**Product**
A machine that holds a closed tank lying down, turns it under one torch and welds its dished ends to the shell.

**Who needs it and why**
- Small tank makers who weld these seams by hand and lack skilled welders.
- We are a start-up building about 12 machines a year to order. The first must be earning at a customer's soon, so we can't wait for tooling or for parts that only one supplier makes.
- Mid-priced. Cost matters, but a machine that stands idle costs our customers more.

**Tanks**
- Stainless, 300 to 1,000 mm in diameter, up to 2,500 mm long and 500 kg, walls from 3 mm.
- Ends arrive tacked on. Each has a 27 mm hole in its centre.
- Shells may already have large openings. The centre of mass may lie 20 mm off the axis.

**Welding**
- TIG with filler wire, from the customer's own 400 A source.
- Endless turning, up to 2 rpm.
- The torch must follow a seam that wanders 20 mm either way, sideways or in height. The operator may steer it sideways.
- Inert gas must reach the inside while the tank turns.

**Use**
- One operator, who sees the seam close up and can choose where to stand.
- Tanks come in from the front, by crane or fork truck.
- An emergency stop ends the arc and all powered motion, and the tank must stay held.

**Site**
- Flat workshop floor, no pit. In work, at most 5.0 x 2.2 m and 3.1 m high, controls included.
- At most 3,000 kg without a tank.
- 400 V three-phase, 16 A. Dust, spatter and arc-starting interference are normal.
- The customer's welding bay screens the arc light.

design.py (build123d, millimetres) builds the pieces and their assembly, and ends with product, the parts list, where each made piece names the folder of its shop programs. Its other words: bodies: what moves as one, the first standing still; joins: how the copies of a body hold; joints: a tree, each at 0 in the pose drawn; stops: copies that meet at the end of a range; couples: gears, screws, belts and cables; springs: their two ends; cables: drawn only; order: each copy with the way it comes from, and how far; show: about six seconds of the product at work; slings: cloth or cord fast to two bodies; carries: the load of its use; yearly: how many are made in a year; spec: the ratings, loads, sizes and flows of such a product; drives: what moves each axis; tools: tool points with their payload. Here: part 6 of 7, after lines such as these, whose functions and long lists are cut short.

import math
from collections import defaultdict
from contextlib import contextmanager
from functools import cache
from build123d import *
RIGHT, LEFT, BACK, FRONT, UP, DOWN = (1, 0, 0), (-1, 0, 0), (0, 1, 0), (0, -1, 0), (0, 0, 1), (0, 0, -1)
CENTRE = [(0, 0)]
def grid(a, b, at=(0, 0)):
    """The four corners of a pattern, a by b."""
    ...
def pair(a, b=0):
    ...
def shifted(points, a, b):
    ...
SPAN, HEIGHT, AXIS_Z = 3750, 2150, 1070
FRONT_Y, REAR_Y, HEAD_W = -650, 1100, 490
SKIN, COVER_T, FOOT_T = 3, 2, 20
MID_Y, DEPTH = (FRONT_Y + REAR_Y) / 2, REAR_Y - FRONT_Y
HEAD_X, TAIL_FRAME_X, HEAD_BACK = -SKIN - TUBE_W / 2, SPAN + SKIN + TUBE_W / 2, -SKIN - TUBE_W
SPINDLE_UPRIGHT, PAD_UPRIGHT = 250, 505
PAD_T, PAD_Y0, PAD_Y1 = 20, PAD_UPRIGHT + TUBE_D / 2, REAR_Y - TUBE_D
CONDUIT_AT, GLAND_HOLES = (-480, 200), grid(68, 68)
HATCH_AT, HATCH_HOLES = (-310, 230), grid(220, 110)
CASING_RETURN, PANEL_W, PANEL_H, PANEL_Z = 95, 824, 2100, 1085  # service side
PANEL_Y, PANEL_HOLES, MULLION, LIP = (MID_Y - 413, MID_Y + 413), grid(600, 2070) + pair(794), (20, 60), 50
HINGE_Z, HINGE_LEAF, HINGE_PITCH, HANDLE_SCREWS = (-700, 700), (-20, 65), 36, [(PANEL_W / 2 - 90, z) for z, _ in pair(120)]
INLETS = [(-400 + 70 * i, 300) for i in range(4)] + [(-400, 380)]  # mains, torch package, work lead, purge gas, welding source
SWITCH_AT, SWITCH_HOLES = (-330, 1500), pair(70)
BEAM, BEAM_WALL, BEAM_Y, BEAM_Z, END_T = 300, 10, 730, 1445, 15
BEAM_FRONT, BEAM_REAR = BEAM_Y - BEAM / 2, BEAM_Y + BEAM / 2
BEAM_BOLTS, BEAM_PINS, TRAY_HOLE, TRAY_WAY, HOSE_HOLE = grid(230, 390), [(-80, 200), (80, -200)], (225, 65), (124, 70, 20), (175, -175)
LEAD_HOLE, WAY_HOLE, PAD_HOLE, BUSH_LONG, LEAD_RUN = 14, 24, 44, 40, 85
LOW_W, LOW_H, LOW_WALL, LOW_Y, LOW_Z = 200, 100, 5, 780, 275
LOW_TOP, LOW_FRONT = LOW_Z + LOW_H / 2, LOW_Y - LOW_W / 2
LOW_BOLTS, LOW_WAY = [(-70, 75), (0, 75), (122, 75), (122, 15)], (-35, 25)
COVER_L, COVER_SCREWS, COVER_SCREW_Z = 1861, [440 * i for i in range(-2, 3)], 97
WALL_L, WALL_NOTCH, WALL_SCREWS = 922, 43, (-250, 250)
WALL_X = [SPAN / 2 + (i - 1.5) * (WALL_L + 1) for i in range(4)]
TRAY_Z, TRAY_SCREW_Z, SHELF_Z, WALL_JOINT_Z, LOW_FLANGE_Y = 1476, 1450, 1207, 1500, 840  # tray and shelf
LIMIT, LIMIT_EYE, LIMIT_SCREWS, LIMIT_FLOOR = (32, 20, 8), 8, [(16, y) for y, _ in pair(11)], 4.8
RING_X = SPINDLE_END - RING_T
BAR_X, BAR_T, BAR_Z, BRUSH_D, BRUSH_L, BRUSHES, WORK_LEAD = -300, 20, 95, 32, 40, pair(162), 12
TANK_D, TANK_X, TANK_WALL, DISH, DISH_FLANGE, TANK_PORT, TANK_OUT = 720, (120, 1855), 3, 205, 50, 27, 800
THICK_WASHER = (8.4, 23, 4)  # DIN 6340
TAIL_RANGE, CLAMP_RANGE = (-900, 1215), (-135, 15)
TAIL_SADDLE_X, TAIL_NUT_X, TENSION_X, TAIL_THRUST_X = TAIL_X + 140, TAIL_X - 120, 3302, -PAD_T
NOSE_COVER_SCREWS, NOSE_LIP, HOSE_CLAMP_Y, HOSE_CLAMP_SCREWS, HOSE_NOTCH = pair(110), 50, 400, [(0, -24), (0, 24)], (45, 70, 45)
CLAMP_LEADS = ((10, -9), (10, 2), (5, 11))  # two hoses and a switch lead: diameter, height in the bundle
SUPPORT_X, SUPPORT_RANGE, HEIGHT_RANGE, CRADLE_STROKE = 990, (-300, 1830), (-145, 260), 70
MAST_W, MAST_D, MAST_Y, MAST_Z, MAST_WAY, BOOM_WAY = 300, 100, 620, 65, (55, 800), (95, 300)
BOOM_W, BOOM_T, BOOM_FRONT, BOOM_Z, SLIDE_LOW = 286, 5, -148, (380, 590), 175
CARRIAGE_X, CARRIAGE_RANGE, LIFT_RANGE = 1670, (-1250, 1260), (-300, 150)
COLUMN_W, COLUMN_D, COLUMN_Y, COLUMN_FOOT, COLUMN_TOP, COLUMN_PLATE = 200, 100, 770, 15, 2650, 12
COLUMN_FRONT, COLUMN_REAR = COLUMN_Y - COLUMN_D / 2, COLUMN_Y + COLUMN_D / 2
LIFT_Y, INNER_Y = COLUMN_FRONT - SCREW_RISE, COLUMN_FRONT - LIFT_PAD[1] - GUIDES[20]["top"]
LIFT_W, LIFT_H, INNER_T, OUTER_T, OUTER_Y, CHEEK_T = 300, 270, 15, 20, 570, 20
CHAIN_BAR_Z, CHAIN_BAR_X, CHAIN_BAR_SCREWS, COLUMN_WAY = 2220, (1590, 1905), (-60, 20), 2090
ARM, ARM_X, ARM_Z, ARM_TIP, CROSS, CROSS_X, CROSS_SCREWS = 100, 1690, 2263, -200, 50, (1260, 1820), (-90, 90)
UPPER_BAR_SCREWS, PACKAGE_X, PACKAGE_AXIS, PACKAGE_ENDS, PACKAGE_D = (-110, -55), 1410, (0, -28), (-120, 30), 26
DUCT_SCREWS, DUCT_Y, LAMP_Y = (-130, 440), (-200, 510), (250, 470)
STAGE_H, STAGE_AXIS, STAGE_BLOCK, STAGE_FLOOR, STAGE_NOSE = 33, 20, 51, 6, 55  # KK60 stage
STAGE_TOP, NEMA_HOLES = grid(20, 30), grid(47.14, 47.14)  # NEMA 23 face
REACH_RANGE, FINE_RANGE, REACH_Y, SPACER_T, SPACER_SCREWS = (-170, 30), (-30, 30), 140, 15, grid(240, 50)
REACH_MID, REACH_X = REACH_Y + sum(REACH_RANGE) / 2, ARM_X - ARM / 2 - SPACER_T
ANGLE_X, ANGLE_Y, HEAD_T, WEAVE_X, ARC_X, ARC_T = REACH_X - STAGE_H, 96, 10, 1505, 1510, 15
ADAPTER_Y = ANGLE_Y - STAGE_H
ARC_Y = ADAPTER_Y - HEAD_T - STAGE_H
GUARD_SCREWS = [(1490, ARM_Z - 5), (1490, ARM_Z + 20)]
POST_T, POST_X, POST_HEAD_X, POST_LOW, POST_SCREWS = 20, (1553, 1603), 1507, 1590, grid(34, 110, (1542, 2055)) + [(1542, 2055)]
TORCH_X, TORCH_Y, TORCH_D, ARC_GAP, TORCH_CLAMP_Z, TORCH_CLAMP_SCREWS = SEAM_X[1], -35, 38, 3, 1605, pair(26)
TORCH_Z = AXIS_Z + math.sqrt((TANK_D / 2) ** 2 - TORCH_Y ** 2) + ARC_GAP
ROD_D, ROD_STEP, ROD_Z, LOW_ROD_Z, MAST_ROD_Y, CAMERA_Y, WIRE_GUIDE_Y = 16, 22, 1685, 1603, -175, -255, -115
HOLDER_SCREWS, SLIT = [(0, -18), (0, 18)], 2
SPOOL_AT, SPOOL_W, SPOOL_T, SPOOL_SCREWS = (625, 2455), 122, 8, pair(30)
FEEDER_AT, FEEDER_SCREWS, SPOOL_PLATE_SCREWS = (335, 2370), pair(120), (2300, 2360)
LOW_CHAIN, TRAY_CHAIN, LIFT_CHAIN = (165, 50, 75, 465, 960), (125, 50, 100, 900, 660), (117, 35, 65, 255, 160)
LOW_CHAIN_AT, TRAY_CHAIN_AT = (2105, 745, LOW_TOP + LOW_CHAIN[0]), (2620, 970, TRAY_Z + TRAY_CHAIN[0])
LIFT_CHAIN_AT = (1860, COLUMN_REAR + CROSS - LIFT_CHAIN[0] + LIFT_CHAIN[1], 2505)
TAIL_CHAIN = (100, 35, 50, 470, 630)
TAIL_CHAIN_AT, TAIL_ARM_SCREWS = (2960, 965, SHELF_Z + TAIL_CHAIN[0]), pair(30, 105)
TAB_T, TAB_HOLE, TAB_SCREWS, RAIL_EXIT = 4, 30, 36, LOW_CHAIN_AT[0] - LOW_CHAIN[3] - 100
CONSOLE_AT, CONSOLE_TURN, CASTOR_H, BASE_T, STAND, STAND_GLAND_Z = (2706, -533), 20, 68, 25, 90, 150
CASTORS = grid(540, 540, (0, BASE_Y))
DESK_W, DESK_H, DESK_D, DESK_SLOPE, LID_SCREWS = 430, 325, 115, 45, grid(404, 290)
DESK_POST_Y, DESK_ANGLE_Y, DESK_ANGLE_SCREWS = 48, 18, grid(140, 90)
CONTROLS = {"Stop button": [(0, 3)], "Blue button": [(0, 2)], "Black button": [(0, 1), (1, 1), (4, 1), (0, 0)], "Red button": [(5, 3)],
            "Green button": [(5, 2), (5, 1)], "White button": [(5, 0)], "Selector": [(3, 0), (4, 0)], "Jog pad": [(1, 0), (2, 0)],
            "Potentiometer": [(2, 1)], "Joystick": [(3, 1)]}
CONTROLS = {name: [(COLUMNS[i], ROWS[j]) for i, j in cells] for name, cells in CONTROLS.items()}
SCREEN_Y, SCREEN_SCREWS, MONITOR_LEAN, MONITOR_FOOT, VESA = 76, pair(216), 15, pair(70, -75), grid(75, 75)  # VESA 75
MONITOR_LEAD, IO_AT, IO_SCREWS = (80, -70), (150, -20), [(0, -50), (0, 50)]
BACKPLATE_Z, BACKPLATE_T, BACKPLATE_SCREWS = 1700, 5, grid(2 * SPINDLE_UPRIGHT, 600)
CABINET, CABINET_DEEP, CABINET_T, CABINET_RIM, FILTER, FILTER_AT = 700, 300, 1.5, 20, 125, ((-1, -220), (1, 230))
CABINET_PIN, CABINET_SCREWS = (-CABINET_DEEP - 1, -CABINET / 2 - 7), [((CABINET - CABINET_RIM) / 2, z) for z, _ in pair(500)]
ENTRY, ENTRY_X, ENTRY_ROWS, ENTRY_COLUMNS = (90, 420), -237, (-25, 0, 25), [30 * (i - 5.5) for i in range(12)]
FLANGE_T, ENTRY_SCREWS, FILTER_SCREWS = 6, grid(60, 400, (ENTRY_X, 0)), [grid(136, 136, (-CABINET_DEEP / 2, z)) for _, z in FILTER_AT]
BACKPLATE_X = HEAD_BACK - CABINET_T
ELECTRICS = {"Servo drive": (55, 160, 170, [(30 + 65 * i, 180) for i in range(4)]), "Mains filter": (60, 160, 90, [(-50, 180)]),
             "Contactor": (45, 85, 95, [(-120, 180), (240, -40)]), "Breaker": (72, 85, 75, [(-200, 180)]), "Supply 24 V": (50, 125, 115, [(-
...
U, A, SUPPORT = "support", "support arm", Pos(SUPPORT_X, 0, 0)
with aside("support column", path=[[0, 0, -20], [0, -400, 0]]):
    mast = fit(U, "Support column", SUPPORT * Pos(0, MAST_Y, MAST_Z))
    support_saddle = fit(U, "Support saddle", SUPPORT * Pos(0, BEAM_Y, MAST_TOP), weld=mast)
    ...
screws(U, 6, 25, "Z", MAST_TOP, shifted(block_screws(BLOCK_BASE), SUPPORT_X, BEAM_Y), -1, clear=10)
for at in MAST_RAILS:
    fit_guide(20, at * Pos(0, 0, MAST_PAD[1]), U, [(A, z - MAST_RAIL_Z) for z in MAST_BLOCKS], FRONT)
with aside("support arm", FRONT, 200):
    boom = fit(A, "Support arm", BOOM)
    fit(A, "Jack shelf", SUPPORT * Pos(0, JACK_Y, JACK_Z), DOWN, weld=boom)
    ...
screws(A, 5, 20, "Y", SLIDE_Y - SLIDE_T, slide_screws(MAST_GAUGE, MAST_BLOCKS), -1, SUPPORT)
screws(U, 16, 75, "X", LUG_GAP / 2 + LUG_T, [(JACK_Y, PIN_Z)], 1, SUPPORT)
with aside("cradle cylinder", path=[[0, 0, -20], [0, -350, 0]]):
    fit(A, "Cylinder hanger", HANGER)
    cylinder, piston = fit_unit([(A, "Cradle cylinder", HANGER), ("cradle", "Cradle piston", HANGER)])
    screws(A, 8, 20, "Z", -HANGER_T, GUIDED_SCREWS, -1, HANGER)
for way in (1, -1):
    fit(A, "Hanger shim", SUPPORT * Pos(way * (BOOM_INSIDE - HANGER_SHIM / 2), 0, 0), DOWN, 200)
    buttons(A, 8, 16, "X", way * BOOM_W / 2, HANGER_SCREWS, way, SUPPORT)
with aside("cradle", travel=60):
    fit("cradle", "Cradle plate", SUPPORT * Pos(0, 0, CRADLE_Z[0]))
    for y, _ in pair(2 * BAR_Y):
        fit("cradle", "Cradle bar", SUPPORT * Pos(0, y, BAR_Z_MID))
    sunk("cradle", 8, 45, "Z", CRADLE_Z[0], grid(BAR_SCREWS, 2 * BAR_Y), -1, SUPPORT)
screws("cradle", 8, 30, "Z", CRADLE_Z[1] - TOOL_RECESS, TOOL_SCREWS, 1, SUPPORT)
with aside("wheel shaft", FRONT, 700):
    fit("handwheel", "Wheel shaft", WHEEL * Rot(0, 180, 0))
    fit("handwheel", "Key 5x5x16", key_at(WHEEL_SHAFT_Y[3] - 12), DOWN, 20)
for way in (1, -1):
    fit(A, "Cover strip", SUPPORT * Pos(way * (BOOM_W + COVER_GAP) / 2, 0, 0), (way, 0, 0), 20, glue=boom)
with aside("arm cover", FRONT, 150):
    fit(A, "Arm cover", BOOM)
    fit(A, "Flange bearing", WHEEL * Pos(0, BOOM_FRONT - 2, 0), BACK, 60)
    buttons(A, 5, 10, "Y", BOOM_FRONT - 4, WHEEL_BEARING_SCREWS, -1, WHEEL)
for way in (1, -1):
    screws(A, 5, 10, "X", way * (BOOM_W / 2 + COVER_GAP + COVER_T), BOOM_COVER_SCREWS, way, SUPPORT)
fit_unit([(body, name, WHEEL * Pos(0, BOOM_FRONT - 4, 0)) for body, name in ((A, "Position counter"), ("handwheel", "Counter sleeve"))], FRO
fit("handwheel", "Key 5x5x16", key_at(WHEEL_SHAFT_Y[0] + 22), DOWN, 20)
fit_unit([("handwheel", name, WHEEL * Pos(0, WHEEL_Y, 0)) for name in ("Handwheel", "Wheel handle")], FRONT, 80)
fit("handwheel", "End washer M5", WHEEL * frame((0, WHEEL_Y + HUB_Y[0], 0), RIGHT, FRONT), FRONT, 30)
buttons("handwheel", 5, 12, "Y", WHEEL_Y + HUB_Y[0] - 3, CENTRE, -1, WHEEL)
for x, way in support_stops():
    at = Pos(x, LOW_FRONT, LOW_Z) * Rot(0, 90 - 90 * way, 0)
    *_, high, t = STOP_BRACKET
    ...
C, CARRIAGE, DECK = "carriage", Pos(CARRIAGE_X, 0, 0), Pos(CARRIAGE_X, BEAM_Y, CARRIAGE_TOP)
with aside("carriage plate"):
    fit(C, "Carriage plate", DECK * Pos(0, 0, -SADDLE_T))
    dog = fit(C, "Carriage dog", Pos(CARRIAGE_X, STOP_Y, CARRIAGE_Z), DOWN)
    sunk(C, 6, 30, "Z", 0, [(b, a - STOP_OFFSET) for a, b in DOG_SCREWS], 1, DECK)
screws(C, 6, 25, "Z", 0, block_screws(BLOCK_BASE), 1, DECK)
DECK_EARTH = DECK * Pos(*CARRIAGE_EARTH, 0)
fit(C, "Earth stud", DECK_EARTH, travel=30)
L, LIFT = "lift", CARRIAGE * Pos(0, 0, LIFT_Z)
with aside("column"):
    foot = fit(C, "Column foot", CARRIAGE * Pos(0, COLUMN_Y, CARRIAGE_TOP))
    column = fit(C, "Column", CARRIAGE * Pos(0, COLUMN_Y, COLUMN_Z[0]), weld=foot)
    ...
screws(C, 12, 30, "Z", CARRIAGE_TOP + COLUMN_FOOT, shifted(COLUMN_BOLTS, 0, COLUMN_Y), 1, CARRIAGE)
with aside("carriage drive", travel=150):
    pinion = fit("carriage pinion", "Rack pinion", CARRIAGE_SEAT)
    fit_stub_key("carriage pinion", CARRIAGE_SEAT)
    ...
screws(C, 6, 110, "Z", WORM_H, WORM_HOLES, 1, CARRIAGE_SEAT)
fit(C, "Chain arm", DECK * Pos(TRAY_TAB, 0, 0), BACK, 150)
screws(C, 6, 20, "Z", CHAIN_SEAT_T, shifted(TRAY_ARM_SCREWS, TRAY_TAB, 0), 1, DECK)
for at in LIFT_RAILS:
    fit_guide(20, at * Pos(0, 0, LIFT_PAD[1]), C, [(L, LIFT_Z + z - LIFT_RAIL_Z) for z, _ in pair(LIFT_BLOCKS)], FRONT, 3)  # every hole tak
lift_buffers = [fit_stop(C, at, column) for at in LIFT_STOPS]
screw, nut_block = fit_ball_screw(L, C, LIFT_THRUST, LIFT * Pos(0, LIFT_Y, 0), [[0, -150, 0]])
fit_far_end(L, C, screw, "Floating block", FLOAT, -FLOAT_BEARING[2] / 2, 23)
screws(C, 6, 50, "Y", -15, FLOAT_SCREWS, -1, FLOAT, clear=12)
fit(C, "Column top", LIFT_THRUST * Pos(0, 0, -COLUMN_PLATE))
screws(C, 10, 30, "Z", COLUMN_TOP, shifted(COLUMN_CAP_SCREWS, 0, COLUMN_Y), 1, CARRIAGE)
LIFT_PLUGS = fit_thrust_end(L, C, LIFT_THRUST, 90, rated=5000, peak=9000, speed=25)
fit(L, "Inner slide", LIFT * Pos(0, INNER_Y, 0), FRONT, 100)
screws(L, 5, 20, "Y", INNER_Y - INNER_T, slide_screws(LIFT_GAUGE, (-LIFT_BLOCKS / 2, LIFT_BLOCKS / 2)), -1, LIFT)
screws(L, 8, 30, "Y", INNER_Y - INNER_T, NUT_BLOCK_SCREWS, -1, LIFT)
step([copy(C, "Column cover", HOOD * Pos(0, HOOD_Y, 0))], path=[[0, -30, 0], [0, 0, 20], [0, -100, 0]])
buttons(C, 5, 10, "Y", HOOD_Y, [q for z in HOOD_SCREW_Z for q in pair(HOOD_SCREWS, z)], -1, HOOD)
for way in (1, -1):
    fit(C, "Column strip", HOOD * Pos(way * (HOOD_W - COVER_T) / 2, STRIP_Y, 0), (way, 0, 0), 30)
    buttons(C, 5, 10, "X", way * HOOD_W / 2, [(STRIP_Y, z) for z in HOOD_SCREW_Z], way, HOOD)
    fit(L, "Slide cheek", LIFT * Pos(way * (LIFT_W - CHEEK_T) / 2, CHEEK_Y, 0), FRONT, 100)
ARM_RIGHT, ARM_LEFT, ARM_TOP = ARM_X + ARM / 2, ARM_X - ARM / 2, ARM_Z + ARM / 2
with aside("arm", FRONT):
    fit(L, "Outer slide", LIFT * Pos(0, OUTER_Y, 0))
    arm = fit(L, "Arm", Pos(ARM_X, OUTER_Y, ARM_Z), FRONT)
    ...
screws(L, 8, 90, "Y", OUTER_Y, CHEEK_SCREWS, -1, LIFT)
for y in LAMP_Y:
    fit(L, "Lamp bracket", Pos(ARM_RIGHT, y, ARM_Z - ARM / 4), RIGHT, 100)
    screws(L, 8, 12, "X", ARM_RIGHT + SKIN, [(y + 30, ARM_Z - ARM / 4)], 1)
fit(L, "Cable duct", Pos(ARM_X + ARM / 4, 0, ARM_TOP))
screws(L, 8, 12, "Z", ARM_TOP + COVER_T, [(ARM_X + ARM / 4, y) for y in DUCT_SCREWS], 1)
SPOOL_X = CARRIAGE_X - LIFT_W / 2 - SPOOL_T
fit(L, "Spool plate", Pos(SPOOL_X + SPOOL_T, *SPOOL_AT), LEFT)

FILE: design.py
sunk(L, 8, 25, "X", SPOOL_X, [(OUTER_Y + OUTER_T / 2, z) for z in SPOOL_PLATE_SCREWS], -1)
fit_unit([(L, name, Pos(SPOOL_X, *SPOOL_AT)) for name in ("Spool case", "Wire reel")], LEFT)
screws(L, 8, 130, "X", SPOOL_X - SPOOL_W, shifted(SPOOL_SCREWS, *SPOOL_AT), -1)
fit(L, "Wire feeder", Pos(SPOOL_X, *FEEDER_AT), LEFT)
screws(L, 8, 20, "X", SPOOL_X + SPOOL_T, shifted(FEEDER_SCREWS, *FEEDER_AT), 1)
fit(L, "Chain bracket", Pos(CARRIAGE_X + LIFT_W / 2, CHEEK_Y, LIFT_TAB_Z), RIGHT, 100)
screws(L, 6, 16, "X", LIFT_W / 2 + 4, shifted(CHEEK_TAPS, CHEEK_Y, 0), 1, LIFT)
BAR_REAR, LIFT_TAB = COLUMN_REAR + CROSS, shifted(pair(TAB_SCREWS), LIFT_CHAIN_AT[0], 0)
fit(C, "Chain bar", CARRIAGE * Pos(0, COLUMN_REAR + CROSS / 2, CHAIN_BAR_Z), BACK, 100)
for x in CHAIN_BAR_SCREWS:
    fit(C, "Large washer M8", CARRIAGE * frame((x, BAR_REAR, CHAIN_BAR_Z), RIGHT, BACK), BACK, 20)
screws(C, 8, 65, "Y", BAR_REAR + THICK_WASHER[2], [(x, CHAIN_BAR_Z) for x in CHAIN_BAR_SCREWS], 1, CARRIAGE)
slot_nuts(C, spots("Y", BAR_REAR, shifted(shifted(BOX_SCREWS, BOX_X, 0) + LIFT_TAB, 0, CHAIN_BAR_Z)), RIGHT, BACK, 200)
fit(C, "Driver box", Pos(BOX_X, BAR_REAR, CHAIN_BAR_Z), BACK, 60)
screws(C, 8, 90, "Y", BAR_REAR + 80, shifted(BOX_SCREWS, BOX_X, CHAIN_BAR_Z), 1)
fit_chain("Lift chain", LIFT_CHAIN, C, L, frame(LIFT_CHAIN_AT, UP, RIGHT), RIGHT)
screws(C, 8, 16, "Y", BAR_REAR + TAB_T, shifted(LIFT_TAB, 0, CHAIN_BAR_Z), 1)
screws(L, 8, 16, "Y", LIFT_TAB_Y - TAB_T, shifted(LIFT_TAB, 0, LIFT_TAB_Z), -1)
for x, _ in LIFT_TAB:
    fit(L, "Nut M8", frame((x, LIFT_TAB_Y + 4, LIFT_TAB_Z), RIGHT, BACK), BACK, 15)
joint(L, "slide", C, point(LIFT, (0, INNER_Y, 0)), UP, LIFT_RANGE, after=UNLOADED)
ends(L, LIFT_RANGE, *[(nut_block, buffer) for buffer in lift_buffers])

# Reach, weave and arc height
fit(L, "Reach spacer", Pos(REACH_X, REACH_MID, ARM_Z), LEFT, 60)
sunk(L, 8, 25, "X", REACH_X, shifted(SPACER_SCREWS, REACH_MID, ARM_Z), -1)
fit_stage("reach", L, 200, frame((REACH_X, REACH_MID, ARM_Z), FRONT, LEFT), REACH_RANGE, BACK, REACH_MID - REACH_Y)
fit("reach", "Head angle", Pos(ANGLE_X, ANGLE_Y, ARM_Z), LEFT, 100)
screws("reach", 5, 16, "X", ANGLE_X - HEAD_T, shifted(STAGE_TOP, REACH_Y, ARM_Z), -1)
fit_stage("weave", "reach", 60, frame((WEAVE_X, ANGLE_Y, ARM_Z), LEFT, FRONT), FINE_RANGE, RIGHT)
fit("reach", "Motor guard", Pos(WEAVE_X, ANGLE_Y, ARM_Z), UP, 200)
buttons("reach", 5, 10, "Y", ANGLE_Y + HEAD_T + COVER_T, GUARD_SCREWS, 1)
fit("weave", "Stage adapter", Pos(WEAVE_X, ADAPTER_Y, ARM_Z), FRONT, 60)
sunk("weave", 5, 16, "Y", ADAPTER_Y - HEAD_T, shifted(STAGE_TOP, WEAVE_X, ARM_Z), -1)
fit_stage("arc", "weave", 60, frame((ARC_X, ADAPTER_Y - HEAD_T, ARM_Z), UP, FRONT), FINE_RANGE, UP, after=UNLOADED)
H = "arc"
fit(H, "Arc slide", Pos(ARC_X, ARC_Y, ARM_Z), FRONT, 60)
sunk(H, 5, 20, "Y", ARC_Y - ARC_T, [(ARC_X + b, ARM_Z + a) for a, b in STAGE_TOP], -1)
fit(H, "Torch post", Pos(POST_MID, ARC_Y, POST_LOW), BACK, 100)
sunk(H, 6, 30, "Y", ARC_Y - ARC_T, POST_SCREWS, -1)

clamp = fit(H, "Torch clamp", Pos(TORCH_X, TORCH_Y, TORCH_CLAMP_Z), FRONT, 100)
screws(H, 6, 30, "Y", ARC_Y + POST_T, shifted(TORCH_CLAMP_SCREWS, POST_MID, TORCH_CLAMP_Z), 1)
torch, *_ = fit_unit([(H, name, Pos(TORCH_X, TORCH_Y, TORCH_Z)) for name in ("Torch", "Gas cup", "Electrode")], UP, 200)
screws(H, 6, 40, "Y", TORCH_Y - 27, [(TORCH_X + 31, TORCH_CLAMP_Z)], -1)
joins.append([torch, clamp, "clamp"])
HOLDER, ROD_X = Pos(POST_X[1], ARC_Y + POST_T / 2, ROD_Z), POST_X[1]
fit(H, "Rod holder", HOLDER, RIGHT, 60)
screws(H, 6, 50, "X", ROD_STEP + 16, HOLDER_SCREWS, 1, HOLDER)
fit(H, "Long rod", frame((ROD_X + ROD_STEP, 200, ROD_Z), RIGHT, FRONT), FRONT, 250)


def set_screw(at, way):
    screws(H, 6, 8, "X", ROD_STEP + 16 if way > 0 else -16, CENTRE, way, at, kind="Set screw")


set_screw(HOLDER, 1)
CLAMPS = [Pos(ROD_X, MAST_ROD_Y, ROD_Z)] + [Pos(ROD_X, y, LOW_ROD_Z) * Rot(0, 0, 180) for y in (MAST_ROD_Y, WIRE_GUIDE_Y, CAMERA_Y)]
fit(H, "Cross clamp", CLAMPS[0], FRONT, 300)
set_screw(CLAMPS[0], 1)
fit(H, "Upright rod", Pos(ROD_X, MAST_ROD_Y, LOW_ROD_Z - 18), UP, 130)
set_screw(CLAMPS[0], -1)
with aside("sensor rod", DOWN, 60):
    fit(H, "Short rod", frame((ROD_X - ROD_STEP, -90, LOW_ROD_Z), RIGHT, FRONT))
    for at, way in zip(CLAMPS[1:], (BACK, BACK, FRONT)):
        fit(H, "Cross clamp", at, way, 120)
        set_screw(at, 1)
set_screw(CLAMPS[1], -1)
for at, name in zip(CLAMPS[2:], ("Wire guide", "Seam camera")):
    fit(H, name, Pos(*point(at)), DOWN, 60)
    set_screw(at, -1)

# Lower covers, walls and chains
fit_covers("Lower cover", -COVER_SCREW_Z)
TAIL_RUN, TAIL_CHAIN_SEAT = frame(TAIL_CHAIN_AT, RIGHT, FRONT), SHELF_Z + 2 * TAIL_CHAIN[0] - TAIL_CHAIN[1]
fit_chain("Tail chain", TAIL_CHAIN, F, T, TAIL_RUN, BACK, 200)
buttons(T, 8, 16, "Z", TAIL_CHAIN_SEAT + TAB_T, tab_holes(TAIL_CHAIN_AT, TAIL_CHAIN[4]), 1)
for x, y in tab_holes(TAIL_CHAIN_AT, TAIL_CHAIN[4]):
    fit(T, "Nut M8", frame((x, y, TAIL_CHAIN_SEAT - TAB_T), RIGHT, DOWN), DOWN, 20)
for x in WALL_X:
    joint_screws = [(x + s, WALL_JOINT_Z) for s in WALL_SCREWS]
    (wall,) = step([copy(F, "Upper wall", Pos(x, REAR_Y, TRAY_Z))], path=[[0, 0, 45], [0, 300, 0]])
    buttons(F, 6, 12, "Y", BEAM_REAR + COVER_T, [(x + s, TRAY_SCREW_Z) for s in WALL_SCREWS], 1)
    buttons(F, 6, 12, "Y", REAR_Y + COVER_T, [(x + s, TIE_BAR_Z) for s in WALL_SCREWS], 1)
    rivet_nuts(F, 6, "Y", REAR_Y + COVER_T, joint_screws, 1, wall)
    fit(F, "Lower wall", Pos(x, BEAM_REAR, LOW_TOP), BACK, 320)
    buttons(F, 6, 12, "Y", REAR_Y + 2 * COVER_T, joint_screws, 1)
    buttons(F, 5, 10, "Z", LOW_TOP + COVER_T, [(x + s, LOW_FLANGE_Y) for s in WALL_SCREWS], 1, clear=15)
for x, y in tab_holes(TAIL_CHAIN_AT, TAIL_CHAIN[3]):
    fit(F, "Nut M8", Pos(x, y, SHELF_Z + TAB_T), travel=80)
screws(F, 8, 16, "Z", SHELF_Z - COVER_T, tab_holes(TAIL_CHAIN_AT, TAIL_CHAIN[3]), -1)
for name, size, at, moving in (("Support chain", LOW_CHAIN, LOW_CHAIN_AT, U), ("Carriage chain", TRAY_CHAIN, TRAY_CHAIN_AT, C)):
    fit_chain(name, size, F, moving, frame(at, RIGHT, FRONT), RIGHT, 500)
    screws(F, 8, 16, "Z", at[2] - size[0] + TAB_T, tab_holes(at, size[3]), 1, clear=size[1])
    screws(moving, 8, 12, "Z", at[2] + size[0] - size[1] + TAB_T, tab_holes(at, size[4]), 1)
for x, y in tab_holes(TRAY_CHAIN_AT, TRAY_CHAIN[3]):
    fit(F, "Nut M8", frame((x, y, TRAY_Z - COVER_T), RIGHT, DOWN), DOWN, 80)

# Electrics, fluids and the head's panels
fit(F, "Edge strip", Pos(-PAD_T, BEAM_Y, BEAM_Z), LEFT, 30, glue=head_pad)
for y, z in shifted([HOSE_HOLE, (0, 0)], BEAM_Y, BEAM_Z):
    fit(F, f"Cable bush {PAD_HOLE}", frame((-PAD_T, y, z), BACK, LEFT), LEFT, 50, press=head_pad)
RAIL_WAY = (LOW_Y + LOW_WAY[0], LOW_Z + LOW_WAY[1])
fit(F, f"Cable bush {WAY_HOLE}", frame((-PAD_T - SKIN, *RAIL_WAY), BACK, LEFT), LEFT, 50, press=low_pad)
CABINET_AT, BACKPLATE = Pos(HEAD_BACK, 0, BACKPLATE_Z), Pos(BACKPLATE_X, 0, BACKPLATE_Z)
with aside("enclosure", LEFT, 400):
    fit(F, "Enclosure", CABINET_AT)
    for name, (axis, holes, side) in zip(("Entry plate", "Filter fan", "Outlet filter"), CLINCH_NUTS):
        fit(F, name, CABINET_AT, [side * v for v in WAYS[axis]], 70)
        screws(F, 4, 12, axis, side * (CABINET / 2 + FLANGE_T), holes, side, CABINET_AT)
fit(F, "Mounting plate", BACKPLATE, LEFT, 400)
buttons(F, 5, 12, "X", -BACKPLATE_T, BACKPLATE_SCREWS, -1, BACKPLATE)
for name, (*_, where) in ELECTRICS.items():
    for y, z in where:
        fit(F, name, BACKPLATE * Pos(-BACKPLATE_T, y, z), LEFT, 200)
    screws(F, 4, 8, "X", -BACKPLATE_T - UNIT_FLANGE, unit_screws(name), -1, BACKPLATE)
EARTH, FRAME_EARTH = BACKPLATE * frame((-BACKPLATE_T, *EARTH_AT), BACK, LEFT), frame((HEAD_BACK, SPINDLE_UPRIGHT, EARTH_Z), BACK, LEFT)
for at in (EARTH, FRAME_EARTH):
    fit(F, "Earth stud", at, LEFT, 30)
for y, z in shifted(BOARD_HOLES, *BOARD_AT):
    fit(F, "Standoff", BACKPLATE * frame((0, y, z), BACK, LEFT), LEFT, 30, press="Mounting plate-1")
BOARD_SEAT = BACKPLATE * frame((-STANDOFF, *BOARD_AT), FRONT, LEFT)
fit(F, "Arc voltage board", BOARD_SEAT, LEFT, 100)
screws(F, 3, 10, "Z", BOARD[2], BOARD_HOLES, 1, BOARD_SEAT)
step([copy(F, "Enclosure door", CABINET_AT)], path=[[0, 0, 30], [-100, 0, 0]])
buttons(F, 6, 12, "X", -CABINET_DEEP - COVER_T, CABINET_SCREWS, -1, CABINET_AT)
for name, at, holes in (("Hydraulic pack", PACK_AT, PACK_SCREWS), ("Valve block", VALVE_AT, VALVE_SCREWS)):
    rivet_nuts(F, 6, "Z", FOOT_T + SKIN, shifted(holes, *at), 1, floor)
    step([copy(F, name, Pos(*at, FOOT_T + SKIN))], path=[[0, 0, 60], [-400, 0, 0]])
    screws(F, 6, 16, "Z", FOOT_T + SKIN + 4, shifted(holes, *at), 1, clear=100)
for name, (x, z) in zip(("Mains inlet", "Gland M32", "Work socket", "Gas inlet", "Source socket"), INLETS):
    fit(F, name, frame((x, REAR_Y + SKIN, z), RIGHT, BACK), BACK, 40)
    fit(F, "Gland nut", frame((x, REAR_Y, z), RIGHT, FRONT), FRONT, 130)
rivet_nuts(F, 5, "Y", REAR_Y + SKIN, shifted(SWITCH_HOLES, *SWITCH_AT), 1, rear_casing)
fit(F, "Main switch", Pos(SWITCH_AT[0], REAR_Y + SKIN, SWITCH_AT[1]), BACK, 100)
screws(F, 5, 16, "Y", REAR_Y + SKIN + 5, shifted(SWITCH_HOLES, *SWITCH_AT), 1)
rivet_nuts(F, 5, "X", 0, shifted(GLAND_HOLES, *CONDUIT_AT), 1, skin)
with aside("conduit gland", RIGHT, 60):
    fit(F, "Gland plate", Pos(0, *CONDUIT_AT))
    fit(F, "Gland M32", frame((4, *CONDUIT_AT), BACK, RIGHT), RIGHT, 40)
    fit(F, "Gland nut", frame((0, *CONDUIT_AT), BACK, LEFT), LEFT, 20)
buttons(F, 5, 12, "X", 4, shifted(GLAND_HOLES, *CONDUIT_AT), 1)
rivet_nuts(F, 5, "Y", FRONT_Y - SKIN, shifted(HATCH_HOLES, *HATCH_AT), -1, front_casing)
fit(F, "Hatch", Pos(HATCH_AT[0], FRONT_Y - SKIN, HATCH_AT[1]), FRONT, 60)
buttons(F, 5, 10, "Y", FRONT_Y - SKIN - COVER_T, shifted(HATCH_HOLES, *HATCH_AT), -1)
for wall, holes in PANEL_NUTS.items():
    rivet_nuts(F, 6, "X", -HEAD_W, holes, -1, wall + "-1")
for y, turn, side in zip(PANEL_Y, (0, 180), ("Front", "Rear")):
    at = Pos(-HEAD_W - COVER_T, y, PANEL_Z) * Rot(turn, 0, 0)
    EDGE = at * Pos(0, -PANEL_W / 2, 0)
    rivet_nuts(F, 5, "X", COVER_T, HINGE_SCREWS[0], -1, f"{side} casing-1", EDGE)
    with aside(f"{side.lower()} service panel", LEFT):
        door = fit(F, "Service panel", at)
        if side == "Front":
            with aside("mullion", RIGHT, 60):
                mullion = fit(F, "Mullion", Pos(MULLION[0] / 2 - HEAD_W, MID_Y, 0))
                rivet_nuts(F, 6, "X", -HEAD_W, MULLION_NUTS, -1, mullion)
            joins.append([mullion, door, "weld"])
        rivet_nuts(F, 5, "X", 0, HINGE_SCREWS[1], -1, door, EDGE)
        for z in HINGE_Z:
            fit_unit([(F, name, EDGE * Pos(0, 0, z)) for name in ("Hinge leaf", "Hinge strap")], LEFT, 30)
        buttons(F, 5, 12, "X", -4, HINGE_SCREWS[1], -1, EDGE)
        fit(F, "Door handle", at, LEFT, 30)
        buttons(F, 6, 12, "X", COVER_T, HANDLE_SCREWS, 1, at)
    buttons(F, 5, 12, "X", COVER_T - 4, HINGE_SCREWS[0], -1, EDGE)
    buttons(F, 6, 12, "X", 0, PANEL_HOLES, -1, at)

CONSOLE = Pos(*CONSOLE_AT, 0) * Rot(0, 0, CONSOLE_TURN)
DESK = CONSOLE * Pos(0, 0, STAND_Z + STAND_L) * Rot(DESK_SLOPE, 0, 0) * Pos(0, -DESK_POST_Y, DESK_D)
DESK_REAR = DESK * Pos(0, DESK_HALF, 0)
SCREEN, MONITOR_AT = DESK * Pos(0, SCREEN_Y, 0), DESK_REAR * monitor_plane().location

with aside("console", FRONT):
    fit(F, "Console base", CONSOLE * Pos(0, 0, CASTOR_H))
    for x, y in CASTORS:
        fit_unit([(F, name, CONSOLE * Pos(x, y, CASTOR_H)) for name in ("Castor fork", "Castor wheel")], DOWN, 30)
    fit(F, "Console post", CONSOLE * Pos(0, 0, STAND_Z))
    screws(F, 12, 50, "Z", CASTOR_H, STAND_CORES, -1, CONSOLE)
    fit(F, "Gland M20", CONSOLE * frame((0, STAND / 2, STAND_GLAND_Z), RIGHT, BACK), heading(CONSOLE, BACK), 30)
    ANGLES = [DESK * Pos(0, DESK_ANGLE_Y, -DESK_D) * Rot(0, 0, turn) * Pos(STAND / 2, 0, 0) for turn in (0, 180)]
    for at in ANGLES:
        slot_nuts(F, [point(at, p) for p in spots("X", 0, DESK_ANGLE_HOLES)], UP, heading(at, RIGHT), 150)
        angle = fit(F, "Desk angle", at, heading(at, RIGHT), 60)
        rivet_nuts(F, 6, "Z", 0, shifted(DESK_ANGLE_SCREWS[2:], -STAND / 2, 0), 1, angle, at)
        screws(F, 8, 12, "X", SKIN, DESK_ANGLE_HOLES, 1, at)
    with aside("desk", heading(DESK, UP), 100):
        shell = fit(F, "Desk shell", DESK)
        for turn in (0, 180):
            at = DESK * Rot(0, 0, turn) * Pos(DESK_W / 2, 0, 0)
            end = fit(F, "Desk end", at, heading(at, RIGHT), 60, weld=shell)
            rivet_nuts(F, 4, "Z", -COVER_T, shifted(LID_SCREWS[2:], -DESK_W / 2, 0), 1, end, at)
        rivet_nuts(F, 4, "Y", 0, MONITOR_FOOT, 1, shell, DESK_REAR)
        fit_grommet(F, LEAD_HOLE, DESK_REAR * frame((MONITOR_LEAD[0], 0, MONITOR_LEAD[1]), RIGHT, BACK), shell)
        INPUTS = DESK * Pos(*IO_AT, COVER_T - DESK_D)
        fit(F, "Console inputs", INPUTS, heading(DESK, UP), 120)
        buttons(F, 4, 8, "Z", -COVER_T, IO_SCREWS, -1, INPUTS)
    buttons(F, 6, 12, "Z", COVER_T - DESK_D, shifted(DESK_ANGLE_SCREWS, 0, DESK_ANGLE_Y), 1, DESK)
    with aside("desk lid", heading(DESK, UP), 100):
        fit(F, "Desk lid", DESK)
        joins.append([*fit_unit([(F, name, SCREEN) for name in ("Touchscreen", "Touchscreen glass")], heading(DESK, UP), 60), "glue"])
        screws(F, 4, 8, "Z", -COVER_T, SCREEN_SCREWS, -1, SCREEN)
        for name, cells in CONTROLS.items():
            for x, y in cells:
                under = None if name in ("Joystick", "Potentiometer") else "Stop collar" if name == "Stop button" else "Legend plate"
                if under:
                    fit(F, under, DESK * Pos(x, y, 0), heading(DESK, UP), 20)
                fit(F, name, DESK * Pos(x, y, 1.5 if under else 0), heading(DESK, UP), 30)
                fit(F, CONTACTS.get(name, "Contact block"), DESK * Pos(x, y, -COVER_T), heading(DESK, DOWN), 30)
    buttons(F, 4, 8, "Z", 0, LID_SCREWS, 1, DESK)
    fit(F, "Monitor bracket", DESK_REAR, heading(DESK, BACK), 60)
    buttons(F, 4, 10, "Y", SKIN, MONITOR_FOOT, 1, DESK_REAR)
    joins.append([*fit_unit([(F, name, MONITOR_AT) for name in ("Monitor", "Monitor glass")], heading(MONITOR_AT, BACK), 200), "glue"])
    buttons(F, 4, 10, "Z", -SKIN, VESA, -1, MONITOR_AT)

# The tank is laid in from the front while the tailstock stands back
tank, TANK_WAY = copy("tank", "Tank", HUB), (0.6, -0.8, -0.04)
order.append({"put": [tank], "path": [[150, 0, 0], [0, -1200, -40]], "aside": {name: [300, 0, 0] for name in [*bodies[T], *bodies["quill"], *bodies["cup"], "Tail chain-1"]}})
# Nothing guides the tank: the quill clamps it between the jaws and the cup's pin and cone, and it leaves on the cradle and a crane
joint("tank", "slide", S, point(HUB), TANK_WAY, (0, TANK_OUT), comes_out=True, after={T: TAIL_RANGE[1]})

# ---------------------------------------------------------------- cables and hoses
# Supply rails; the switchgear stands in the Enclosure, and each lead leaves it through a membrane of the Entry plate
#   400 V 16 A, three phases: Mains inlet, Main switch, Breaker, Mains filter, Contactor-1, the four Servo drives (one phase and neutral each)
#   400 V 1.6 A, behind Contactor-1: Contactor-2, Motor breaker, motor of the Hydraulic pack
#   48 V 10 A, behind Contactor-1: Supply 48 V; orange trunk to the Driver box, for the steppers and the Wire feeder
#   24 V 10 A: Supply 24 V, Terminal strip, where each branch has a fuse: 4 A for the PLC with switches, console and Seam camera, 4 A for the Safety relay,
#     1 A each for Filter fan and Arc voltage board
#   24 V 4 A, behind the Safety relay: coil of Contactor-1, and the PLC's output group for the oil valves and the coil of Contactor-2
#   Earth: Mains inlet, stud on the head frame, stud on the Mounting plate, bar of the Terminal strip, stud on the carriage; a core in each motor lead
#   Welding current to 400 A from a source outside: torch package through a rear gland; back from the tank through the Jaw braids, Jaws, Faceplate, Adapter flange,
#     Spindle and Current ring, all bolted on bright faces, then both Brushes and two leads of 35 mm2 to the Work socket
#   Oil 30 bar: Hydraulic pack to the Clamp cylinder, which is set from 10 bar up to suit the tank's head, and reduced to 22 bar to the Cradle cylinder
#   Purge gas: Gas inlet, Valve block, rotary union, the Spindle's bore, Purge lance, Purge bellows, the tank's port; out through the Centre pin and the Cup
# Drivers and inputs
#   Spindle, Tail, Carriage and Lift motor: Servo drive-1 to -4, 12 A peak; one lead 4 x 1 mm2, with a pair for the brake where there is one, and one for the encoder
#   Reach, Weave and Arc motor: the three 4 A drivers in the Driver box; one red lead for windings and brake, one for the absolute encoder, which needs no homing
#   Limit switches of tail, carriage and lift: the limit inputs of their own Servo drive, which stop it at once; the lift's two go on from the Driver box in one lead
#   Limit switch under the tail saddle, which the support's finger trips: in series with the tail's inward limit
#   The spindle's home switch, the clamp's pressure switch, the cradle's reed switches: PLC inputs
#   Wire feeder: DC driver in the Driver box; it and the Seam camera are worked by the remote I/O there, grey trunk to the PLC
#   Video: Seam camera, a red coaxial lead to the Driver box, and one through the carriage's chain and the floor conduit to the Monitor
#   Valves of Hydraulic pack and Valve block, coil of Contactor-2: PLC outputs
#   Welding source: start, current and arc-on between Source socket and PLC; its stop contact on the Safety relay
#   Arc voltage: a high-voltage lead from the Source socket to the Arc voltage board; its isolated output to the PLC, which steers the arc height with it
#   Stop button: its own two-channel lead in the floor conduit to the Safety relay. This takes safe torque off all four Servo drives, stops the welding source,
#     and drops both contactors and the oil valves: pump, steppers and feeder lose their supply, the valves spring shut, and the check valves hold clamp and cradle
#   The other operators: Console inputs; 24 V and Ethernet come by the floor conduit to the Touchscreen, and go on to them; the Monitor takes its 24 V there too
cables = []
POWER, SIGNAL, PE, ORANGE, LEAD_RED, HOSE, TUBING = "black rubber", "#8d9094 rubber", "#9ac22e rubber", "#e07a28 rubber", "#e0321f rubber", "#1c1c1c rubber", "#3c9be0 plastic"


def cable(d, finish, marks):
    cables.append({"d": d, "finish": finish, "through": [[body, [round(v, 2) for v in p], [round(v, 4) for v in way]] for body, p, way in marks]})


def straight(d, body, *points):
    """Marks along straight runs, each corner rounded to a good three diameters."""
    ps = [Vector(p) for p in points]
    ways = [(b - a).normalized() for a, b in zip(ps, ps[1:])]
    marks = [(body, ps[0], ways[0])]
    for p, u, v in zip(ps[1:], ways, ways[1:]):
        lead = 3.4 * d * math.tan(math.radians(u.get_angle(v)) / 2)
        marks += [(body, p - u * max(lead, d), u), (body, p + v * max(lead, d), v)]
    return marks + [(body, ps[-1], ways[-1])]


def curved(body, *points, first=None, last=None, by=(0, 0, 0)):
    """Marks on a free curve; first and last are the ways in which it starts and ends."""
    ps = [Vector(p) + Vector(by) for p in points]
    chords = [(b - a).normalized() for a, b in zip(ps, ps[1:])]
    ways = [Vector(first or chords[0])] + [u + v for u, v in zip(chords, chords[1:])] + [Vector(last or chords[-1])]
    return [(body, p, way.normalized()) for p, way in zip(ps, ways)]


def beside(marks, by):
    """The marks of a lead that lies alongside, so far off and square to its way."""
    by = Vector(by)
    return [(body, p + (by - way * by.dot(way)).normalized() * by.length if by.length else p, way) for body, p, way in marks]


def mark(body, p, way):
    return [(body, Vector(p), Vector(way).normalized())]


def through_chain(at, size, fixed, moving, side, out=0):
    """Marks inside an energy chain; side: across its width; out: toward its outer face."""
    r = size[0] - size[1] / 2 + out
    local = [(fixed, (-size[3], -r), RIGHT), (fixed, (0, -r), RIGHT), (fixed, (r, 0), BACK), (fixed, (0, r), LEFT), (moving, (-size[4], r), LEFT)]
    return [(body, Vector(point(at, (*p, side))), Vector(heading(at, way))) for body, p, way in local]


def terminal(name, y=0, z=0, which=0):
    _, _, deep, where = ELECTRICS[name]
    return (BACKPLATE_X - BACKPLATE_T - deep, where[which][0] + y, BACKPLATE_Z + where[which][1] + z)


def leaving(start, lane):
    """From a terminal out to a lane in front of the switchgear."""
    return start, (lane, *start[1:])

def outward(d, start):
    """From a terminal down through the nearest free membrane of the entry plate."""
    x, y = place = min([(x, y) for x in ENTRY_ROWS for y in ENTRY_COLUMNS if (x, y) not in entries], key=lambda q: abs(q[1] - start[1]))
    entries[place], lane, floor = d, HEAD_BACK + ENTRY_X + x, BACKPLATE_Z - CABINET / 2
    return *leaving(start, lane), (lane, y, floor + 35), (lane, y, floor - 100 + y / 4)


def rearward(d, start):
    """Out of the enclosure, and under it to its rear side."""
    *points, (x, y, z) = outward(d, start)
    return *points, (x, y, z), (x, CABINET / 2 + 70, z)


def backward(marks):
    return [(body, p, -way) for body, p, way in marks[::-1]]


def wire(d, finish, *points):
    cable(d, finish, straight(d, F, *points))


def link(d, finish, a, b, lane=-380):
    wire(d, finish, *leaving(a, lane), *leaving(b, lane)[::-1])


def lead_to(d, finish, start, end):
    """From a terminal to a plug that faces the service side."""
    points = outward(d, start)
    wire(d, finish, *points, *leaving(end, points[-1][0])[::-1])


def plugged(plug, lead=45):
    return point(plug, (0, 0, lead)), point(plug)


# Mains and switchgear
INLET = [(x, REAR_Y + SKIN + y, z) for (x, z), y in zip(INLETS, (-12, 30, -12, -12, -12))]
SWITCH_BACK = lambda x, z, y=REAR_Y - 67: (SWITCH_AT[0] + x, y, SWITCH_AT[1] + z)
wire(14, POWER, INLET[0], (INLET[0][0], 960, INLET[0][2]), SWITCH_BACK(-10, -12, 960), SWITCH_BACK(-10, -12))
wire(12, POWER, SWITCH_BACK(-10, 12), SWITCH_BACK(-10, 12, 960), *rearward(12, terminal("Breaker", 0, 20))[::-1])
link(10, POWER, terminal("Breaker", -20, -20), terminal("Mains filter", 0, -50), -330)
link(10, POWER, terminal("Mains filter", 0, 55), terminal("Contactor", 0, 20), -310)
link(8, POWER, terminal("Contactor", 0, -20), terminal("Contactor", 0, 20, 1), -395)
link(6, POWER, terminal("Breaker", 20, -20), terminal("Supply 24 V", 0, 35), -320)
link(6, POWER, terminal("Contactor", -12, -20), terminal("Supply 48 V", 0, 35), -320)
for i in range(4):
    link(8, POWER, terminal("Servo drive", 12, 55, i - 1) if i else terminal("Contactor", 10, -20), terminal("Servo drive", -12, 10, i), -370)
    link(5, SIGNAL, terminal("PLC", -60 + 30 * i, 25), terminal("Servo drive", 18, -15, i), -360)
    link(5, SIGNAL, terminal("Servo drive", -18, 35, i - 1) if i else terminal("Safety relay", 0, 10), terminal("Servo drive", -18, -15, i), -360)
link(6, POWER, terminal("Supply 24 V", 0, -35), terminal("Terminal strip", -90), -310)
link(6, POWER, terminal("Terminal strip", 60), terminal("PLC", -85, -25), -280)
link(5, POWER, terminal("Terminal strip", 30), terminal("Safety relay", 0, -25), -305)
link(5, SIGNAL, terminal("Safety relay", 0, 25), terminal("Contactor", 0, 0), -345)
link(5, POWER, terminal("Safety relay", 6, 0), terminal("PLC", -85, 0), -315)
link(5, SIGNAL, terminal("Safety relay", 6, 18), terminal("Contactor", 12, 8, 1), -330)
FAN = point(CABINET_AT, (-CABINET_DEEP / 2, 50 - CABINET / 2, FILTER_AT[0][1] + 40))
wire(4, POWER, *leaving(terminal("Terminal strip", -75), FAN[0]), (FAN[0], FAN[1] + 50, FAN[2]), FAN)
link(5, SIGNAL, terminal("PLC", 85, 10), terminal("Contactor", 0, 0, 1), -290)
link(6, POWER, terminal("Contactor", 0, -20, 1), terminal("Motor breaker", 0, 20), -300)
STUD, FRAME_STUD = point(EARTH, (0, 0, 16)), point(FRAME_EARTH, (0, 0, 16))
x, y, z = INLET[0]
wire(6, PE, (x + 11, y, z), (x + 11, 1020, z), (-300, 1020, EARTH_Z), *leaving(FRAME_STUD, -300)[::-1])
wire(6, PE, *outward(6, STUD), (-300, 230, 1270), *leaving(FRAME_STUD, -240)[::-1])
link(6, PE, terminal("Terminal strip", -60), STUD, -240)
x, y, z = INLET[4]
BOARD_IN, BOARD_OUT = [point(BOARD_SEAT, (s, 0, BOARD[2])) for s in (BOARD_TERMINAL, -BOARD_TERMINAL)]
for d, finish, s, end in ((5, SIGNAL, -8, terminal("Safety relay", -6, -15)), (7, SIGNAL, 0, terminal("PLC", 40, 25)), (6, LEAD_RED, 8, BOARD_IN)):
    wire(d, finish, (x + s, y, z), (x + s, 1040, z), (x + s, 1040, 1150), *rearward(d, end)[::-1])
link(4, POWER, terminal("Terminal strip", 95), BOARD_OUT, -240)
link(4, SIGNAL, BOARD_OUT, terminal("PLC", 85, -25), -270)

# Motors, valves and switches in the head frame
SERVO_LEADS = ((9, POWER, -55), (6, POWER, -35))
for i, plugs in enumerate((SPINDLE_PLUGS, TAIL_PLUGS)):
    for (d, finish, z), plug in zip(SERVO_LEADS, plugs):
        lead_to(d, finish, terminal("Servo drive", 0, z, i), point(plug))
PACK_Z = FOOT_T + SKIN
for d, finish, start, (x, y), z in ((8, POWER, terminal("Motor breaker", 0, -20), (PACK_AT[0], PACK_AT[1] + 60), 450), (5, SIGNAL, terminal("PLC", 70, -25), (-300, PACK_AT[1] - 110), 330),
                                    (6, SIGNAL, terminal("PLC", 55, -25), VALVE_AT, 110)):
    wire(d, finish, *outward(d, start), (x, y, 800), (x, y, PACK_Z + z))
lead_to(5, SIGNAL, terminal("PLC", 40, -25), point(places["Proximity switch"][0], (0, 0, -58)))
for y, _ in BRUSHES:
    x, _, z = INLET[2]
    wire(WORK_LEAD, POWER, (x + y / 12, INLET[2][1], z), (x + y / 12, 850, z), (-400, 830, 700), *leaving((RING_X - BRUSH_L, y, AXIS_Z + BAR_Z), -400)[::-1])
VALVE_Z = PACK_Z + 35
x, y, z = INLET[3]
wire(10, TUBING, (x, y, z), (x, 1000, z), (x, 900, 200), (x, 400, 200), (VALVE_AT[0], 380, VALVE_Z), (VALVE_AT[0], VALVE_AT[1] + 45, VALVE_Z))
wire(10, TUBING, (VALVE_AT[0], VALVE_AT[1] - 45, VALVE_Z), (VALVE_AT[0], 120, VALVE_Z), (-460, 0, 700), *leaving((RING_X - 75, 0, AXIS_Z), -460)[::-1])


def limit_lead(body, stop, deep, *onward):
    """From the back of a limit switch through the wall of its tube."""
    back, high = LIMIT_AT.position.X + LIMIT[0] - LIMIT_EYE, LIMIT[2] / 2
    return (curved(body, *[point(stop, p) for p in ((back, 0, high), (LEAD_RUN - 13, 0, high + 4))], first=heading(stop, RIGHT), last=heading(stop, RIGHT))
            + straight(3, body, point(stop, (LEAD_RUN, 0, -5)), point(stop, (LEAD_RUN, 0, -deep)), *onward))


for i, (stop, (y, z)) in enumerate(zip(CARRIAGE_STOPS + TAIL_STOPS, grid(10, 10, (BEAM_Y, BEAM_Z)))):
    points = rearward(3, terminal("Servo drive", 12 + 8 * (i % 2), -30, 2 - i // 2))
    cable(3, SIGNAL, limit_lead(F, stop, 80, (150, y, z), (points[-1][0], y, z), *points[::-1]))

# To the cradle: through the lower rail, the support's chain and its column; a loop beside the arm, clear of the largest tank, gives the arm its travel
CRADLE_LOOP = (mark(U, (SUPPORT_X + 265, 530, 820), (0, -1, -0.5))
               + curved(A, (SUPPORT_X + 230, 410, 745), (SUPPORT_X + 135, 325, 680), first=(-0.4, -0.7, -0.6), last=(-1, -0.7, -0.8)))
pack_port = lambda y: (PACK_AT[0] + 40, PACK_AT[1] + y, RAIL_WAY[1] - 3)
for d, finish, (a, b), start, port in ((8, HOSE, (-5, -3), leaving(pack_port(-95), -195), 460), (8, HOSE, (5, -3), leaving(pack_port(-65), -210), 555),
                                        (5, SIGNAL, (0, 5), outward(5, terminal("PLC", -35, -25)) + ((-440, 330, 600), (-202, 380, 330)), 510)):
    y, z, mast = RAIL_WAY[0] + a, RAIL_WAY[1] + b, (SUPPORT_X + MAST_WAY[0] + a, MAST_WAY[1] + b)
    chain = through_chain(frame(LOW_CHAIN_AT, RIGHT, FRONT), LOW_CHAIN, F, U, -a, -2 - b)
    low, high, arm = chain[0][1].Z, chain[-1][1].Z, (SUPPORT_X + BOOM_WAY[0] + a, BOOM_WAY[1] + b)
    cable(d, finish, straight(d, F, *start, (start[-1][0], y, z), (200, y, z), (RAIL_EXIT - 200, y, LOW_Z), (RAIL_EXIT - b, y, LOW_Z), (RAIL_EXIT - b, y, low), (RAIL_EXIT + 60, y, low)) + chain
          + straight(d, U, (mast[0] + 45, y, high), (mast[0], y, high), (mast[0], y, mast[1]), (mast[0], MAST_Y + a, mast[1]), (SUPPORT_X + MAST_W / 2 + 10, MAST_Y + a, mast[1]))
          + beside(CRADLE_LOOP, (a, a + b, b)) + straight(d, A, (*arm, BOOM_Z[1] + 20), (*arm, port), (SUPPORT_X + 35, 170, port), (SUPPORT_X + 35, 120, port)))

# To the tailstock: along the shelf, through its chain, and down through the notch of its saddle
HOSE_Y, HOSE_Z = BEAM_Y + HOSE_HOLE[0], BEAM_Z + HOSE_HOLE[1]

def tail_lead(d, finish, side, start, low, *onward):
    chain, x, y = through_chain(TAIL_RUN, TAIL_CHAIN, F, T, -side, -3), TAIL_SADDLE_X + HOSE_NOTCH[0] + 1.5 * side, TAIL_CHAIN_AT[1] + side
    shelf, high = chain[0][1].Z, chain[-1][1].Z
    cable(d, finish, straight(d, F, *start, (start[-1][0], HOSE_Y + side, HOSE_Z), (200, HOSE_Y + side, HOSE_Z), (700, y, shelf), (900, y, shelf)) + chain
          + straight(d, T, (TAIL_TAB - 35, y, high), (x, y, high), (x, 822, 1182), (x, 822, low), *onward))


STARTS = [[(x, 520, PACK_Z + 330), (x, 520, 900)] for x in (-355, -325)] + [rearward(5, terminal("PLC", -50, -25))]
for (d, s), finish, side, start, port in zip(CLAMP_LEADS, (HOSE, HOSE, SIGNAL), (-13, -2, 7), STARTS, (90, 120, 150)):
    z = AXIS_Z + s
    tail_lead(d, finish, side, start, z, (2100, 520, z), (2100, 170 - 2 * s, z), (CYLINDER_X + port, 170 - 2 * s, z), (CYLINDER_X + port, 70, z))
x, y, z = point(APPROACH, (LIMIT[0] - LIMIT_EYE, 0, LIMIT[2] / 2))
tail_lead(3, SIGNAL, 13, rearward(3, terminal("Servo drive", 20, -40, 1)), 1100, (2130, y, 1100), (2130, y, z), (x, y, z))

# To the carriage: along the tray and through its chain
TRAY_Y, TRAY_LOW, TRAY_HIGH = TRAY_CHAIN_AT[1], TRAY_CHAIN_AT[2] - 101, TRAY_CHAIN_AT[2] + 101
GLANDS = [(BOX_X + x, BAR_REAR + y, CHAIN_BAR_Z - 80) for x, y in BOX_GLANDS]


def tray(d, side, *start, layer=0):
    y, z, low = BEAM_Y + TRAY_HOLE[0] + side, BEAM_Z + TRAY_HOLE[1] + layer, TRAY_LOW + 2 + layer
    return (straight(d, F, *start, (start[-1][0], y, z), (400, y, z), (1400, TRAY_Y + side, low), (1600, TRAY_Y + side, low))
            + through_chain(frame(TRAY_CHAIN_AT, RIGHT, FRONT), TRAY_CHAIN, F, C, -side, -layer))


def to_box(d, side, gland, *start, layer=0):
    """Through the carriage's chain and up to a gland of its own in the driver box."""
    y, high, (x, box_y, z) = TRAY_Y + side, TRAY_HIGH - layer, GLANDS[gland]
    return tray(d, side, *start, layer=layer) + straight(d, C, (1900, y, high), (1770, y, high), (1718 + side, 860, 1880), (x, box_y, 2060), (x, box_y, z))


for (d, finish, z), plug, side in zip(SERVO_LEADS, CARRIAGE_PLUGS, (24, 33)):
    y = TRAY_Y + side
    cable(d, finish, tray(d, side, *rearward(d, terminal("Servo drive", 0, z, 2))) + straight(d, C, (1900, y, TRAY_HIGH), (1810 + side, y, TRAY_HIGH), (1810 + side, 930, 1785), (1980, 900, 1785), *plugged(plug, 55)))
for (d, finish, z), plug, side in zip(SERVO_LEADS, LIFT_PLUGS, (-5, 3)):
    y, x = TRAY_Y + side, 1650 + side
    cable(d, finish, tray(d, side, *rearward(d, terminal("Servo drive", 0, z, 3)))
          + straight(d, C, (1900, y, TRAY_HIGH), (1740 + side, y, TRAY_HIGH), (1715 + side, 850, 1880), (x, 885, 2130), (x, 885, 2500), *plugged(plug, 50 + side)))
x, y, z = point(DECK_EARTH, (0, 0, 12))
cable(4, PE, tray(4, 40, *rearward(4, terminal("Terminal strip", -30))) + straight(4, C, (1900, TRAY_Y + 40, TRAY_HIGH), (x, TRAY_Y + 40, z), (x, y + 2.5, z)))
for d, finish, start, side, layer, gland in ((7, ORANGE, terminal("Supply 48 V", 0, -35), 10, 0, 3), (7, SIGNAL, terminal("PLC", 70, 25), 17, 0, 4), (5, SIGNAL, terminal("Servo drive", 12, -30, 3), 6, 11, 5)):
    cable(d, finish, to_box(d, side, gland, *rearward(d, start), layer=layer))
for stop, (x, y, z), s in zip(LIFT_STOPS, GLANDS, (-4, 4)):
    cable(3, SIGNAL, limit_lead(C, stop, 45, (CARRIAGE_X + s, COLUMN_Y, COLUMN_WAY), (CARRIAGE_X + s, y, COLUMN_WAY), (x, y, COLUMN_WAY), (x, y, z)))

# Torch package (current, water and shield gas) and filler wire
x, y, z = INLET[1]
(SLEEVE_OUT, SLEEVE_IN), SLEEVE_WAY = [point(PACKAGE, (s, *PACKAGE_AXIS)) for s in PACKAGE_ENDS], heading(PACKAGE, LEFT)
cable(PACKAGE_D, HOSE, tray(PACKAGE_D, -24, INLET[1], (x, 900, z), (-260, BEAM_Y + TRAY_HOLE[0] - 24, 1200))
      + curved(C, (1620, TRAY_Y - 24, TRAY_HIGH), (1470, 870, 1705), (1432, 730, 1770), (1428, 700, 1890), first=LEFT, last=UP)
      + curved(L, (1475, 690, 2015), (1485, 640, 2100), SLEEVE_IN, first=(0.4, -0.2, 1), last=SLEEVE_WAY)
      + curved(L, SLEEVE_OUT, (1280, 355, 2135), (1325, 245, 2135), first=SLEEVE_WAY, last=(0.6, -1, -0.1))
      + curved(H, (1390, 145, 2115), (1400, 60, 2020), (1360, 15, 1920), (1315, 25, 1815), (1315, -15, 1690), (TORCH_X - 200, TORCH_Y, TORCH_Z + 214), first=(0.5, -1, -0.6), last=RIGHT))
WIRE_X = SPOOL_X - 60
cable(1.2, "stainless steel", straight(1.2, L, (WIRE_X, SPOOL_AT[0] - 111, FEEDER_AT[1]), (WIRE_X, FEEDER_AT[0] + 100, FEEDER_AT[1])))
cable(6, TUBING, curved(L, (WIRE_X, FEEDER_AT[0] - 100, FEEDER_AT[1]), (1375, 165, 2365), (1280, 90, 2340), first=FRONT, last=(-0.2, -1, -0.4))
      + curved(H, (1303, -260, 2056), (1304, -340, 1832), (1340, -345, 1721), (1404, -320, 1655), (1540, -205, 1555), (ROD_X, WIRE_GUIDE_Y - 40, LOW_ROD_Z - 76), first=(0, -0.6, -1), last=BACK))

# Red leads: from the driver box through the lift's chain and along the duct on the arm
DUCT_X, DUCT_Z = ARM_X + ARM / 4, ARM_TOP + 25
BUNDLE = curved(L, (1860, 650, 2290), (1855, 590, 2282), (1800, 540, 2328), (DUCT_X + 25, 515, DUCT_Z + 40), (DUCT_X, 440, DUCT_Z + 3), (DUCT_X, 380, DUCT_Z), first=(0, -1, -0.6), last=FRONT)
CAMERA_LEADS = curved(H, (1575, 30, 2505), (1555, -35, 2450), (1535, -35, 2240), (1530, -60, 2146), (1512, -50, 2040), (1556, -25, 1969), (1645, -10, 1936), (1695, 20, 1877),
                      (1710, 30, 1810), (1691, -5, 1715), (1642, -90, 1712), (1570, -150, 1745), (1515, -250, 1750), (1480, -295, 1698), (1545, -305, 1640), first=FRONT, last=(1, 0, -0.6))


def red_lead(i, leaves_at, marks):
    by, side = (9 * (i % 3 - 1), 0, 9 * (i // 3 - 1)), 9 * (i % 5 - 2)
    chain = through_chain(frame(LIFT_CHAIN_AT, UP, RIGHT), LIFT_CHAIN, C, L, side, 8 * (i // 5) - 1)
    gland = 6 + sorted(range(9), key=lambda k: k % 5).index(i)
    (x, y, z), low, rise = GLANDS[gland], 2060 + 3 * gland, tuple(chain[0][1])[:2]
    cable(7, LEAD_RED, straight(7, C, (x, y, z), (x, y, low), (*rise, low), (*rise, 2180)) + chain
          + beside(BUNDLE, by)
          + mark(L, Vector(DUCT_X, leaves_at, DUCT_Z) + Vector(by), FRONT) + marks)


for i, s in enumerate((-5, 5)):
    by = (0, s, s)
    nose = lambda z: curved(L, (1690, -265, DUCT_Z + z), (1615, -250, 2358 + z), first=(-1, -0.6, 0), last=(-1, 0.7, 0.4), by=(0, s, 0))
    red_lead(i, DUCT_Y[0], nose(-9) + mark(L, (REACH_X - STAGE_AXIS + s * 2, -165, ARM_Z + 28.5), DOWN))
    red_lead(2 + i, DUCT_Y[0], nose(0) + curved("reach", (1490, -140, 2405), (1400, -20, 2440), (1355, 70, 2415), (1355, ANGLE_Y - STAGE_AXIS, ARM_Z + 28.5), last=DOWN, by=(2 * s, 0, 0)))
    arch = curved(L, (DUCT_X, -25, 2385), (1675, -50, 2465), first=(0, -0.7, 1), last=(-0.8, 0, 1), by=(s, s, 0))
    red_lead(4 + i, 60, arch + curved("weave", (1575, -15, 2515), (ARC_X, ARC_Y + STAGE_H - STAGE_AXIS, ARM_Z + 186.5), first=(-1, 0.7, 0), last=DOWN, by=(2 * s, 0, 0)))
    rise = curved(L, (1660, 190, 2385), (1600, 130, 2415), first=(-1, -0.5, 0.3), last=(-0.3, -0.3, 1), by=(5, s, 9 + s))
    red_lead(6 + i, 300, rise + beside(CAMERA_LEADS, (s * 0.6, s * 0.6, s * 0.6)) + mark(H, (ROD_X + 18, CAMERA_Y - 16 + s / 2, LOW_ROD_Z - 42), (0.1, 0.4, -1)))
red_lead(8, 320, straight(7, L, (DUCT_X - 10, 220, 2385), (DUCT_X - 25, 180, 2400), (SPOOL_X - 25, 180, 2400), (SPOOL_X - 25, FEEDER_AT[0] - 85, 2400)))
for name, marks in (("Bundle tie", BUNDLE[1:3]), ("Lead tie", CAMERA_LEADS[3:11:3])):
    for body, at, way in marks:
        order.insert(-1, {"put": [copy(body, name, Plane(at, z_dir=way).location * Pos(0, 0, -2.4))], "in_place": "tied"})

# Floor conduit to the console, and the leads in it
CONDUIT = curved(F, (34, *CONDUIT_AT), (150, -400, 135), (178, -290, 60), (205, -170, 19), (280, 38, 18), (305, 328, 18), (467, 535, 18), (732, 528, 18), (934, 358, 18), (1037, 80, 18), (1131, -272, 18),
                 (1302, -564, 18), (1518, -721, 18), (1774, -767, 18), (2011, -743, 18),
                 *[point(CONSOLE, p) for p in ((-570, 55, 24), (-440, 115, 72), (-320, 190, 125), (-215, 230, 128), (-71, 240, 130))],  # over the console's base
                 point(CONSOLE, (0, STAND / 2 + 30, STAND_GLAND_Z)), first=RIGHT, last=heading(CONSOLE, FRONT))
cable(34, HOSE, CONDUIT)
on_desk = lambda *points: [point(DESK, p) for p in points]
(stop_x, stop_y), BLOCK_BACK = CONTROLS["Stop button"][0], -COVER_T - 45


def to_console(d, a, b, start, end):
    """Down the head frame, through the conduit and up the console's post; a and b place it in the bundle."""
    x, y, z = start[-1][0], CONDUIT_AT[0] + a, CONDUIT_AT[1] + b
    return (straight(d, F, *start, (x, y, 900), (x, y, z), (0, y, z)) + CONDUIT[1:-1]
            + straight(d, F, *[point(CONSOLE, (a, s, STAND_GLAND_Z + b)) for s in (STAND / 2 + 30, 2 * b)], *end))


def to_monitor(x):
    z = MONITOR_LEAD[1]
    return *on_desk((x, 110, z), (x, DESK_HALF + 60, z)), point(MONITOR_AT, (x, 0, -40)), point(MONITOR_AT, (x, 0, 0))


cable(8, SIGNAL, to_console(8, 3, 0, outward(8, terminal("PLC", -85, 25)), on_desk((3, 90, -73), (3, 90, -40))))
